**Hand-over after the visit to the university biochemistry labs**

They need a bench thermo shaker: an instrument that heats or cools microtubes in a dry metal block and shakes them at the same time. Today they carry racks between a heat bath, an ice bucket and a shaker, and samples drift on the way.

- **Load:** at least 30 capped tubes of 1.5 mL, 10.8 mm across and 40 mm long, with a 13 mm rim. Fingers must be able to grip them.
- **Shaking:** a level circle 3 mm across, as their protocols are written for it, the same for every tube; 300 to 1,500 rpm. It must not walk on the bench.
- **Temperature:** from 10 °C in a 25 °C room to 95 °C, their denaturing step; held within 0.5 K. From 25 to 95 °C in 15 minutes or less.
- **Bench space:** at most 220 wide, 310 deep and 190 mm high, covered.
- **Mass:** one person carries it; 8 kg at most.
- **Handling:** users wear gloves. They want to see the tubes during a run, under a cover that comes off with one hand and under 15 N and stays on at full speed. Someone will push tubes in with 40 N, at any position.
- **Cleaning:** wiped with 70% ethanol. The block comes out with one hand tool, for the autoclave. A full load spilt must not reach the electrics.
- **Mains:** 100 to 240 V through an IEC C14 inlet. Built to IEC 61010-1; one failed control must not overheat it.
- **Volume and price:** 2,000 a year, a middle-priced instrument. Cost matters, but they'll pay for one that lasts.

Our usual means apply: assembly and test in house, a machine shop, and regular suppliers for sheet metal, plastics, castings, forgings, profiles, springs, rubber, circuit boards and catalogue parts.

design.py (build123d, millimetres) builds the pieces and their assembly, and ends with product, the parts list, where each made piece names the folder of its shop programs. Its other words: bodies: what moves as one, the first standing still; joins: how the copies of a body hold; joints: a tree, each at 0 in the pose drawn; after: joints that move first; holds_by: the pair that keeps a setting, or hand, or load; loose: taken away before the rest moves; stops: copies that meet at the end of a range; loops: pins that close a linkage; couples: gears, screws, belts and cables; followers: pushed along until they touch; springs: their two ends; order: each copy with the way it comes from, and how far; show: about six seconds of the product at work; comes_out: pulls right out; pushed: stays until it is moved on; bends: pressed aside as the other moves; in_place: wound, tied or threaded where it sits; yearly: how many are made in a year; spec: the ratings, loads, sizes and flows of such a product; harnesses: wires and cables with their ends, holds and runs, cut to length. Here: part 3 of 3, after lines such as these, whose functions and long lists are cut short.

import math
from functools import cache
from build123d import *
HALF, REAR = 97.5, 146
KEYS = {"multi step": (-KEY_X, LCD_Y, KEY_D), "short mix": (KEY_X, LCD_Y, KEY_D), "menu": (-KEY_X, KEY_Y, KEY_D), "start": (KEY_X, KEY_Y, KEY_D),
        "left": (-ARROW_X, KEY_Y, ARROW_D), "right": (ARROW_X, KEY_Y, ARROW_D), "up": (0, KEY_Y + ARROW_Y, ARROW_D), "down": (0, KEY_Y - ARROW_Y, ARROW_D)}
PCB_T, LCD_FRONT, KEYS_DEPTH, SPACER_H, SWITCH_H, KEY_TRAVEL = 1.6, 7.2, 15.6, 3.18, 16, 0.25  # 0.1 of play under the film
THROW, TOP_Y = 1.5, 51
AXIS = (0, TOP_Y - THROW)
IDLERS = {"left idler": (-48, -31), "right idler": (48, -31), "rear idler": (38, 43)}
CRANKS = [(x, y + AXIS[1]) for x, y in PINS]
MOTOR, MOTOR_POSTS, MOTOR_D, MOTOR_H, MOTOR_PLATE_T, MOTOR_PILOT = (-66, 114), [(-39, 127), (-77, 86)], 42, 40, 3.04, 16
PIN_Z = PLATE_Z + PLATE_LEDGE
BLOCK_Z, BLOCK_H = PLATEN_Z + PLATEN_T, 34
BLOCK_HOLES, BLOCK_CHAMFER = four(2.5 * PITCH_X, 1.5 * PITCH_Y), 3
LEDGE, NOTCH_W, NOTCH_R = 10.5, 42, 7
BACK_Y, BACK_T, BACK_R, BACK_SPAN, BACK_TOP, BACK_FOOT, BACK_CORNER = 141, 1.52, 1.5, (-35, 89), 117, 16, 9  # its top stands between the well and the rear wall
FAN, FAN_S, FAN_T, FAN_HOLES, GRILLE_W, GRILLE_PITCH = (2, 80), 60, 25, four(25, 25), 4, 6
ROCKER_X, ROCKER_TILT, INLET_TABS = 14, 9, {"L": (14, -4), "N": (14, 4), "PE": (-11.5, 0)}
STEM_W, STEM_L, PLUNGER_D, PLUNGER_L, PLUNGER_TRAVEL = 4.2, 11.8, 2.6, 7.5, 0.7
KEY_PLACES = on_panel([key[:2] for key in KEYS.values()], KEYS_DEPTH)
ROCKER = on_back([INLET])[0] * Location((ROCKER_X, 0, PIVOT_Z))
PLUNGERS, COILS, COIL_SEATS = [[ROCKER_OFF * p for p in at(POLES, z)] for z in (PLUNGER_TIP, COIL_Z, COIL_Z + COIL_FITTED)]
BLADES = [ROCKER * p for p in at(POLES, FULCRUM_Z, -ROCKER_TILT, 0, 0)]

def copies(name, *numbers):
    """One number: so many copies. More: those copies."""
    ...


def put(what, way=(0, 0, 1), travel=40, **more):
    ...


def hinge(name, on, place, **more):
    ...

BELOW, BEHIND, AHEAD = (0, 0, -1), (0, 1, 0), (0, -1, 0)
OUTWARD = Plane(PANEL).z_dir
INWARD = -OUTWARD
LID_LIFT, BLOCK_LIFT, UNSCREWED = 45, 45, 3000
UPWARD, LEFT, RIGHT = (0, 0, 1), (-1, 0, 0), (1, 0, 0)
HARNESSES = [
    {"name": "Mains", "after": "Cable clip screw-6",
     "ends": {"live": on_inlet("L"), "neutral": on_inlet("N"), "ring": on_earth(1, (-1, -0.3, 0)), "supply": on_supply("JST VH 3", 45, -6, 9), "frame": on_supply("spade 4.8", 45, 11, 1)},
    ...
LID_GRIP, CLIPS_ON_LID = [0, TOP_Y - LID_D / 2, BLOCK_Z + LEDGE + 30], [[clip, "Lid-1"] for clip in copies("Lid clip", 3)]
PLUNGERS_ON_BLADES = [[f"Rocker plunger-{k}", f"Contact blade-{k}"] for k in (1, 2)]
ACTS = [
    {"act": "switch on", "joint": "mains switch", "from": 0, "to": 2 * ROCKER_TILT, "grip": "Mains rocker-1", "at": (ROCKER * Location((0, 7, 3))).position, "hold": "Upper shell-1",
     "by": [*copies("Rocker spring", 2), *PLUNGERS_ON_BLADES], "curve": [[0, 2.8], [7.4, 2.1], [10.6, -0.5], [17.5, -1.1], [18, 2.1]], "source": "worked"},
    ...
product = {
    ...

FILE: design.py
    "joints": [
        hinge("motor", "frame", MOTOR), hinge("crank", "frame", AXIS), hinge("platform", "crank", (0, TOP_Y)),
        *[hinge(name, "frame", place) for name, place in zip(IDLERS, CRANKS[1:])],
        hinge("fan", "frame", (FAN[0], BACK_Y, FAN[1]), axis=BEHIND),
        hinge("mains switch", "frame", tuple(ROCKER.position), axis=[-1, 0, 0], range=[0, 2 * ROCKER_TILT], holds_by=PLUNGERS_ON_BLADES[0]),  # both poles hold it
        *[hinge(f"contact {k}", "frame", tuple(place.position), axis=RIGHT, range=[0, 2 * ROCKER_TILT]) for k, place in enumerate(BLADES, 1)],
        *[{"name": f"plunger {k}", "type": "slide", "on": "mains switch", "moves": f"plunger {k}", "at": place.position, "axis": Plane(place).z_dir, "range": [0, PLUNGER_TRAVEL]}
          for k, place in enumerate(PLUNGERS, 1)],
        {"name": "lid", "type": "slide", "on": "platform", "moves": "lid", "at": [0, TOP_Y, BLOCK_Z + LEDGE], "axis": [0, 0, 1], "range": [0, LID_LIFT], "loose": True, "holds_by": ["Lid clip-1", "Lid-1"]},  # all three clips hold it
        *[{"name": f"block screw {k}", "type": "screw", "on": "platform", "moves": f"block screw {k}", "at": [x, y + TOP_Y, BLOCK_Z], "axis": [0, 0, 1], "pitch": 0.7,
           "range": [0, UNSCREWED], "comes_out": True, "after": {"lid": LID_LIFT}} for k, (x, y) in enumerate(BLOCK_HOLES, 1)],
        {"name": "block", "type": "slide", "on": "platform", "moves": "block", "at": [0, TOP_Y, BLOCK_Z], "axis": [0, 0, 1], "range": [0, BLOCK_LIFT], "loose": True,
         "after": {"lid": LID_LIFT, **{f"block screw {k}": UNSCREWED for k in range(1, 5)}}},
        *[{"name": f"{name} key", "type": "slide", "on": "frame", "moves": f"{name} key", "at": place.position, "axis": INWARD, "range": [0, KEY_TRAVEL]} for name, place in zip(KEYS, KEY_PLACES)],
    ],
    "stops": [{"joint": f"{name} key", "at": KEY_TRAVEL, "between": [f"Key button-{k}", f"Key switch-{k}"]} for k, name in enumerate(KEYS, 1)]
             + [{"joint": "mains switch", "at": end, "between": ["Mains rocker-1", "Mains inlet-1"]} for end in (0, 2 * ROCKER_TILT)],
    "followers": [{"joint": f"contact {k}", "between": [f"Contact blade-{k}", "Mains rocker-1"], "pushed": True} for k in (1, 2)]  # its plunger tips a blade ahead of the stem
                 + [{"joint": f"plunger {k}", "between": pair, "toward": -1} for k, pair in enumerate(PLUNGERS_ON_BLADES, 1)],
    "springs": [{"copy": f"Rocker spring-{k}", "from": ["mains switch", seat.position], "to": [f"plunger {k}", end.position]} for k, (seat, end) in enumerate(zip(COIL_SEATS, COILS), 1)],
    "loops": [{"between": ["platform", name], "at": [x, y + TOP_Y, PIN_Z], "axis": [0, 0, 1]} for name, (x, y) in IDLERS.items()],
    "couples": [{"follows": "crank", "drive": "motor", "between": ["Crank pulley-1", "Motor pulley-1"], "belt": "Belt-1"}],
    "bends": CLIPS_ON_LID,
    "harnesses": HARNESSES,
    "spec": {"size": [2 * HALF, 276, 168.5], "grams": 7150, "volts": 230, "watts": 150, "rpm": 1800, "range_c": [8, 100], "hot": {"Platen-1": 100, "Tube block-1": 100},
             "mates": [["Tube block-1", "tube 1.5 hole"]], "wetted": [], "meets": ["water", "ethanol"], "acts": ACTS,
             "work": [{"drive": "motor", "by": "motor", "out": "crank", "newtons": 40, "rated": 36}],
             "loads": [{"on": "Tube block-1", "newtons": 50, "way": BELOW}, {"on": "Platen-1", "newtons": 82, "way": BEHIND}]},
    "order": [
        put("Chassis-1"),
        put("Bearing outer ring-1, Bearing inner ring-1"), put("Bearing spacer-1"), put(copies("Bearing O-ring", 3)),
        *[put(f"Bearing outer ring-{k}, Bearing inner ring-{k}") for k in (2, 3, 4, 5)],
        put(copies("Wave spring", 3)), put(copies("Circlip", 4)),
        put(["Crankshaft-1", *copies("Idler crank", 3)]),
        put(copies("Crank washer", 4), BELOW), put(copies("Crank screw", 4), BELOW),
        {"group": "weights", "steps": [put("Crank pulley-1"), put("Counterweight-1"), put(copies("Weight screw", 2), BELOW), put("Lower counterweight-1", BELOW), put(copies("Weight screw", 3, 4))]},
        put("@weights", travel=60), put("Set screw-1", BEHIND, 12),
        {"group": "motor", "steps": [put("Motor plate-1"), put("Motor-1, Motor shaft-1"), put(copies("Motor screw", 4), BELOW), put("Motor pulley-1", BELOW), put("Set screw-2", BEHIND, 12)]},
        put("@motor"), put(copies("Motor plate washer", 2), travel=50), put(copies("Motor plate screw", 2), travel=50),
        {"put": ["Belt-1"], "in_place": "wound"},  # an endless belt, stretched 6% over the pulleys' rims
        {"group": "rear", "steps": [put("Rear panel-1"), put("Earth stud-1", BEHIND)]},
        put("@rear", travel=70), put(copies("Rear panel screw", 2), travel=90),
        put(["Mains inlet-1", "Mains rocker-1", *copies("Rocker spring", 2), *copies("Rocker plunger", 2), *copies("Contact blade", 2)], BEHIND),
        put("Fan frame-1, Fan rotor-1", travel=70), put(copies("Fan screw", 4), BEHIND),
        put("Earth lock washer-4", AHEAD, 20), put("Earth nut-1", AHEAD, 20), put("Earth lock washer-5", AHEAD, 20), put("Earth nut-2", AHEAD, 20),
        put("Main board-1, Power supply-1", travel=60), put(copies("Board screw", 4) + copies("Standoff", 4), travel=60),
        put("Motor clip-1, Mains clip-1", travel=60), put(copies("Cable clip washer", 5, 6), travel=60), put(copies("Cable clip screw", 5, 6), travel=60),
        put("Earth lock washer-1", travel=60), put("Earth screw-1", travel=60), put("Supply guard-1"), put(copies("Guard screw", 4)),
        {"group": "plate", "steps": [put("Moving plate-1"), *[put(f"Bearing outer ring-{k}, Bearing inner ring-{k}") for k in (6, 7, 8, 9)], put(copies("Circlip", 5, 6, 7, 8))]},
        put("@plate", travel=50), put(copies("Crank washer", 5, 6, 7, 8)), put(copies("Crank screw", 5, 6, 7, 8)),
        put("Air duct-1", travel=70), put(copies("Duct screw", 2), travel=70),
        {"group": "sink", "steps": [put("Heat sink-1"), put("Sink cut-out-1", BELOW)]},
        put("@sink"), put(copies("Sink screw", 4)), put("Foam gasket-1"), put(copies("Peltier module", 2)),  # the modules have paste on both faces
        {"group": "platen", "steps": [put("Platen-1"), put("Temperature sensor-1, Thermal cut-out-1", BELOW)]},
        put("@platen"), put(copies("Insulating bush", 4)), put(copies("Stack washer", 4)), put(copies("Stack lock washer", 4)), put(copies("Platen screw", 4)),
        put([*copies("Cable clip", 3), "Lead clip-1"], travel=70), put(copies("Cable clip washer", 4), travel=70), put(copies("Cable clip screw", 4), travel=70),
        put(copies("Earth lock washer", 2, 3), travel=70), put(copies("Earth screw", 2, 3), travel=70), put("Foam collar-1"),
        put("Lower shell-1", BELOW, 100), put(copies("Foot", 4), BELOW), put(copies("Foot screw", 4), BELOW),
        {"group": "keys", "steps": [put("Panel board-1"), *[put(f"Key switch-{k}, Key button-{k}", OUTWARD) for k in range(1, 9)], put(copies("Short spacer", 4), OUTWARD),
                                    put("Display-1, Display glass-1", OUTWARD)]},
        {"group": "hood", "steps": [put("Upper shell-1"), put("Window-1", OUTWARD), put("Keypad film-1", OUTWARD), put("@keys", INWARD, 120), put(copies("Display screw", 4) + copies("Panel screw", 4), INWARD, 120)]},
        put("@hood", travel=100), put(copies("Shell screw", 4), BELOW, 110),
        {"group": "tray", "steps": [put("Tray-1"), put(copies("Lid clip", 3)), put(copies("Clip screw", 6))]},
        put("Tray seal-1"), put("@tray"), put(copies("Sealing washer", 4)), put(copies("Tray screw", 4)),
        put("Tube block-1", travel=50), put(copies("Block lock washer", 4), travel=50), put(copies("Block screw", 4), travel=50), put("Lid-1", travel=LID_LIFT),
    ],
    "show": [{"light": True, "seconds": 0.6}, {"move": {"start key": KEY_TRAVEL}, "seconds": 0.2}, {"move": {"start key": 0}, "seconds": 0.2},
             {"move": {"motor": 5760, "fan": 5760}, "seconds": 3.5, "steady": True}, {"move": {"lid": LID_LIFT}, "seconds": 1}, {"move": {"lid": 0}, "seconds": 1}],
}
